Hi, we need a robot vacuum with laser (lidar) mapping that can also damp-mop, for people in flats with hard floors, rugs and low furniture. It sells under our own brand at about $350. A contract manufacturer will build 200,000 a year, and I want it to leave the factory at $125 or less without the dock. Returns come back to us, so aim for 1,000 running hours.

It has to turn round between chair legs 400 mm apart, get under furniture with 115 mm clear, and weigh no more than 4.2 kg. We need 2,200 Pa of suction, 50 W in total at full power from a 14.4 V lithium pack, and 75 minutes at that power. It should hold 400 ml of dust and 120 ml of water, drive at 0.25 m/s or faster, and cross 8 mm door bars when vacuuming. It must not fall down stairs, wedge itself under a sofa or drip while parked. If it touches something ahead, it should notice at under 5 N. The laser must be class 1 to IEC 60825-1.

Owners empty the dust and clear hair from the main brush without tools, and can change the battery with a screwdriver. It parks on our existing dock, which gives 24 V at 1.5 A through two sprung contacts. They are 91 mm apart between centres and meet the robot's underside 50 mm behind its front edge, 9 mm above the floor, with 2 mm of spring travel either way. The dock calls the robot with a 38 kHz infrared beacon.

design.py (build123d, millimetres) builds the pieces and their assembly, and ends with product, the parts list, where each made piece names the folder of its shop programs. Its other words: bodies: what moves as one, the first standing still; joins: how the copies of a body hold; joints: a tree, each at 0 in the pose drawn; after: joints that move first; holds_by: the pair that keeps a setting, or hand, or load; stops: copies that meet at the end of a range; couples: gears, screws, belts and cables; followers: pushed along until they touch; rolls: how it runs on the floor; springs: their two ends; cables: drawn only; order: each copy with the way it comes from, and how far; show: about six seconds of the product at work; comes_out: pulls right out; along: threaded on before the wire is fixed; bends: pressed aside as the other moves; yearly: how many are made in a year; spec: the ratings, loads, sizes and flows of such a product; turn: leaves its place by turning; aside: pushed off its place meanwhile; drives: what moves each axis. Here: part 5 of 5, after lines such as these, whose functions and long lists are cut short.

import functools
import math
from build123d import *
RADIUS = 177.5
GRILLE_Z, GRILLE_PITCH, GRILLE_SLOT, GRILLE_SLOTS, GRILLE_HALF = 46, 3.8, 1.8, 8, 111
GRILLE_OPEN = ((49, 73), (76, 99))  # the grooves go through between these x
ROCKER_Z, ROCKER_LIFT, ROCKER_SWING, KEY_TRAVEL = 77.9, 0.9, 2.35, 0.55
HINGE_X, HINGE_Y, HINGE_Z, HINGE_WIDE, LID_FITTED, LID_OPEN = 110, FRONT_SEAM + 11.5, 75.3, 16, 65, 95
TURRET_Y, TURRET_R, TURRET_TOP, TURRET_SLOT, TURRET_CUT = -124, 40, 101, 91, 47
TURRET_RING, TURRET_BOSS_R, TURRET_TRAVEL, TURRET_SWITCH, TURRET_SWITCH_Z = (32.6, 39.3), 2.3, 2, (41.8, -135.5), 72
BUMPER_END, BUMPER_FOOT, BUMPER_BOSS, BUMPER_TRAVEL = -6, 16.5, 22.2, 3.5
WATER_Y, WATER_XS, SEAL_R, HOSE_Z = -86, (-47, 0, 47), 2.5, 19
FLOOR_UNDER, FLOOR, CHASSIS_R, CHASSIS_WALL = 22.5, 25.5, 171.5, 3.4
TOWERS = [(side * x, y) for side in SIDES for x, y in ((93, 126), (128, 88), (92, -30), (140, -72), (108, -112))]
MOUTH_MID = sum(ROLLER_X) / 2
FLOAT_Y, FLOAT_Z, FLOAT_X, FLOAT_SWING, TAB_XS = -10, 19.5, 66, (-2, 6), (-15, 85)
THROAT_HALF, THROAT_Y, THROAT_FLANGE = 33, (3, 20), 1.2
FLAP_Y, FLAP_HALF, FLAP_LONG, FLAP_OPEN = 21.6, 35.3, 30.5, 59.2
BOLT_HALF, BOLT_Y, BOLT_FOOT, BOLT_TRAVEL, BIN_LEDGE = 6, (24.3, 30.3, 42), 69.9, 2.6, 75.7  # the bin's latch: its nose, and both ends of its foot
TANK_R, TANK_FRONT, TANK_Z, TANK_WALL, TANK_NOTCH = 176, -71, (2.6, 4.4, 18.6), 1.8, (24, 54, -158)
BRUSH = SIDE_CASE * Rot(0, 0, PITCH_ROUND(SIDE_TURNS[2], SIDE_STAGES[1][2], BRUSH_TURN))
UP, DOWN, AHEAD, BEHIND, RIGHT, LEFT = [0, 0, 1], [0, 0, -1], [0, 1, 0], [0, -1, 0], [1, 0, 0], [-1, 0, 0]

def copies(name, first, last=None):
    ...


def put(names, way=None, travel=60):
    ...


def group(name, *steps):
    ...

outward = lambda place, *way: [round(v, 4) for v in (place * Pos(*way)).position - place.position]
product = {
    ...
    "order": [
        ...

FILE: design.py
        group("keys", put("Button board-1"), *[put([f"Tact switch-{k}", f"Tact plunger-{k}"], UP, 10) for k in (1, 2)]),
        group("top", put("Top cover-1"), put(copies("Magnet", 1, 2), UP, 10), put("Turret base-1", UP, 30), put(copies("Turret washer", 1, 4), DOWN, 20), put(copies("Turret screw", 1, 4), DOWN, 20),
              put("Turret guard-1", UP, 20), put("Turret cap-1", UP, 10), put(["Switch-5", "Switch lever-5"], DOWN, 20), put("Switch screw-5", DOWN, 20),
              put("Bin latch-1", DOWN, 20), put(copies("Small spring", 1, 2), DOWN, 20), put("Latch tray-1", DOWN, 20), put("@keys", DOWN, 20), put(copies("Button screw", 1, 2), DOWN, 20), put("Rear trim-1", UP, 30)),
        put("@top", UP, 90), put(copies("Deck screw", 1, len(TOWERS)), UP, 40), put("Rear panel-1", UP, 40),
        group("filter", put("Filter frame-1"), *[put(f"Filter {name}-1", AHEAD, 25) for name in ("pleats", "foam", "mesh")], put("Filter gasket-1", BEHIND, 25)),
        group("bin", put("Dust bin-1"), put("Bin flap-1", UP, 40), put("Bin top-1", UP, 20), put("Magnet-5", UP, 20), put("@filter", BEHIND, 25)), {**put("@bin", UP, 80), "aside": {"Bin latch-1": [0, BOLT_TRAVEL, 0]}},
        group("lid", put("Lid-1"), put(copies("Lid hinge", 1, 2), DOWN, 15), put(copies("Magnet", 3, 4), DOWN, 10)),
        {**put("@lid", UP, 50), "turn": {"at": [0, HINGE_Y, HINGE_Z], "axis": LEFT, "angle": LID_FITTED}}, put(["Button pad-1", "Light guide-1"], UP, 30), put("Front panel-1", UP, 35),
        group("side brush", put("Side brush-1"), *[put(f"Tuft-{k + 1}", outward(BRUSH * Rot(0, 0, 120 * k), 1, 0, 0), 15) for k in range(3)]), put("@side brush", DOWN, 25), put("Brush screw-1", DOWN, 20),
        group("tank", put("Tank shell-1"), put("Tank valve-1", DOWN, 10), put("Tank floor-1", DOWN, 15), put(["Magnet-6", "Vent-1"], UP, 10), put("Tank plug-1", BEHIND, 25), put(copies("Hook tape", 1, 2), DOWN, 10), put("Cloth-1", DOWN, 10)),
        put("@tank", BEHIND, 130)],
    "show": [
        {"move": {"rocker": -ROCKER_SWING}, "seconds": 0.2}, {"move": {"rocker": 0, "bin flap": FLAP_OPEN}, "seconds": 0.2},
        {"move": {"roll": 260, "side brush": 1080, "roller": 1440, "lidar": 1080, "impeller": 2160}, "seconds": 2.5, "steady": True},
        {"move": {"bumper": BUMPER_TRAVEL, "turret": TURRET_TRAVEL, "brush float": FLOAT_SWING[1], "lidar": 1260}, "seconds": 0.4},
        {"move": {"bumper": 0, "turret": 0, "brush float": 0, "roll": 160, "side brush": 1440, "roller": 2160, "lidar": 1800, "impeller": 3600}, "seconds": 1.1},
        {"move": {"lid": LID_OPEN, "bin flap": 0}, "seconds": 0.9}, {"move": {"bin latch": BOLT_TRAVEL}, "seconds": 0.2}, {"move": {"bin": 70}, "seconds": 0.7}, {"move": {"bin": 0}, "seconds": 0.6},
        {"move": {"bin latch": 0}, "seconds": 0.1}, {"move": {"lid": 0}, "seconds": 0.7}],
    "spec": {"size": [2 * RADIUS, None, TURRET_TOP], "grams": 3800, "volts": 14.4, "watts": 50,
             "flows": [{"of": "air", "bar": 0.022, "in": [MOUTH_MID, sum(THROAT_Y) / 2, FLOOR], "out": [sum(GRILLE_OPEN[0]) / 2, -162, GRILLE_Z + GRILLE_PITCH / 2], "open": {"bin flap": FLAP_OPEN}},
                       {"of": "water", "bar": 0.1, "in": [WATER_XS[1], WATER_Y, TANK_Z[1] + 0.4], "out": [WATER_XS[0], WATER_Y, TANK_Z[1] - 1]}]},
}
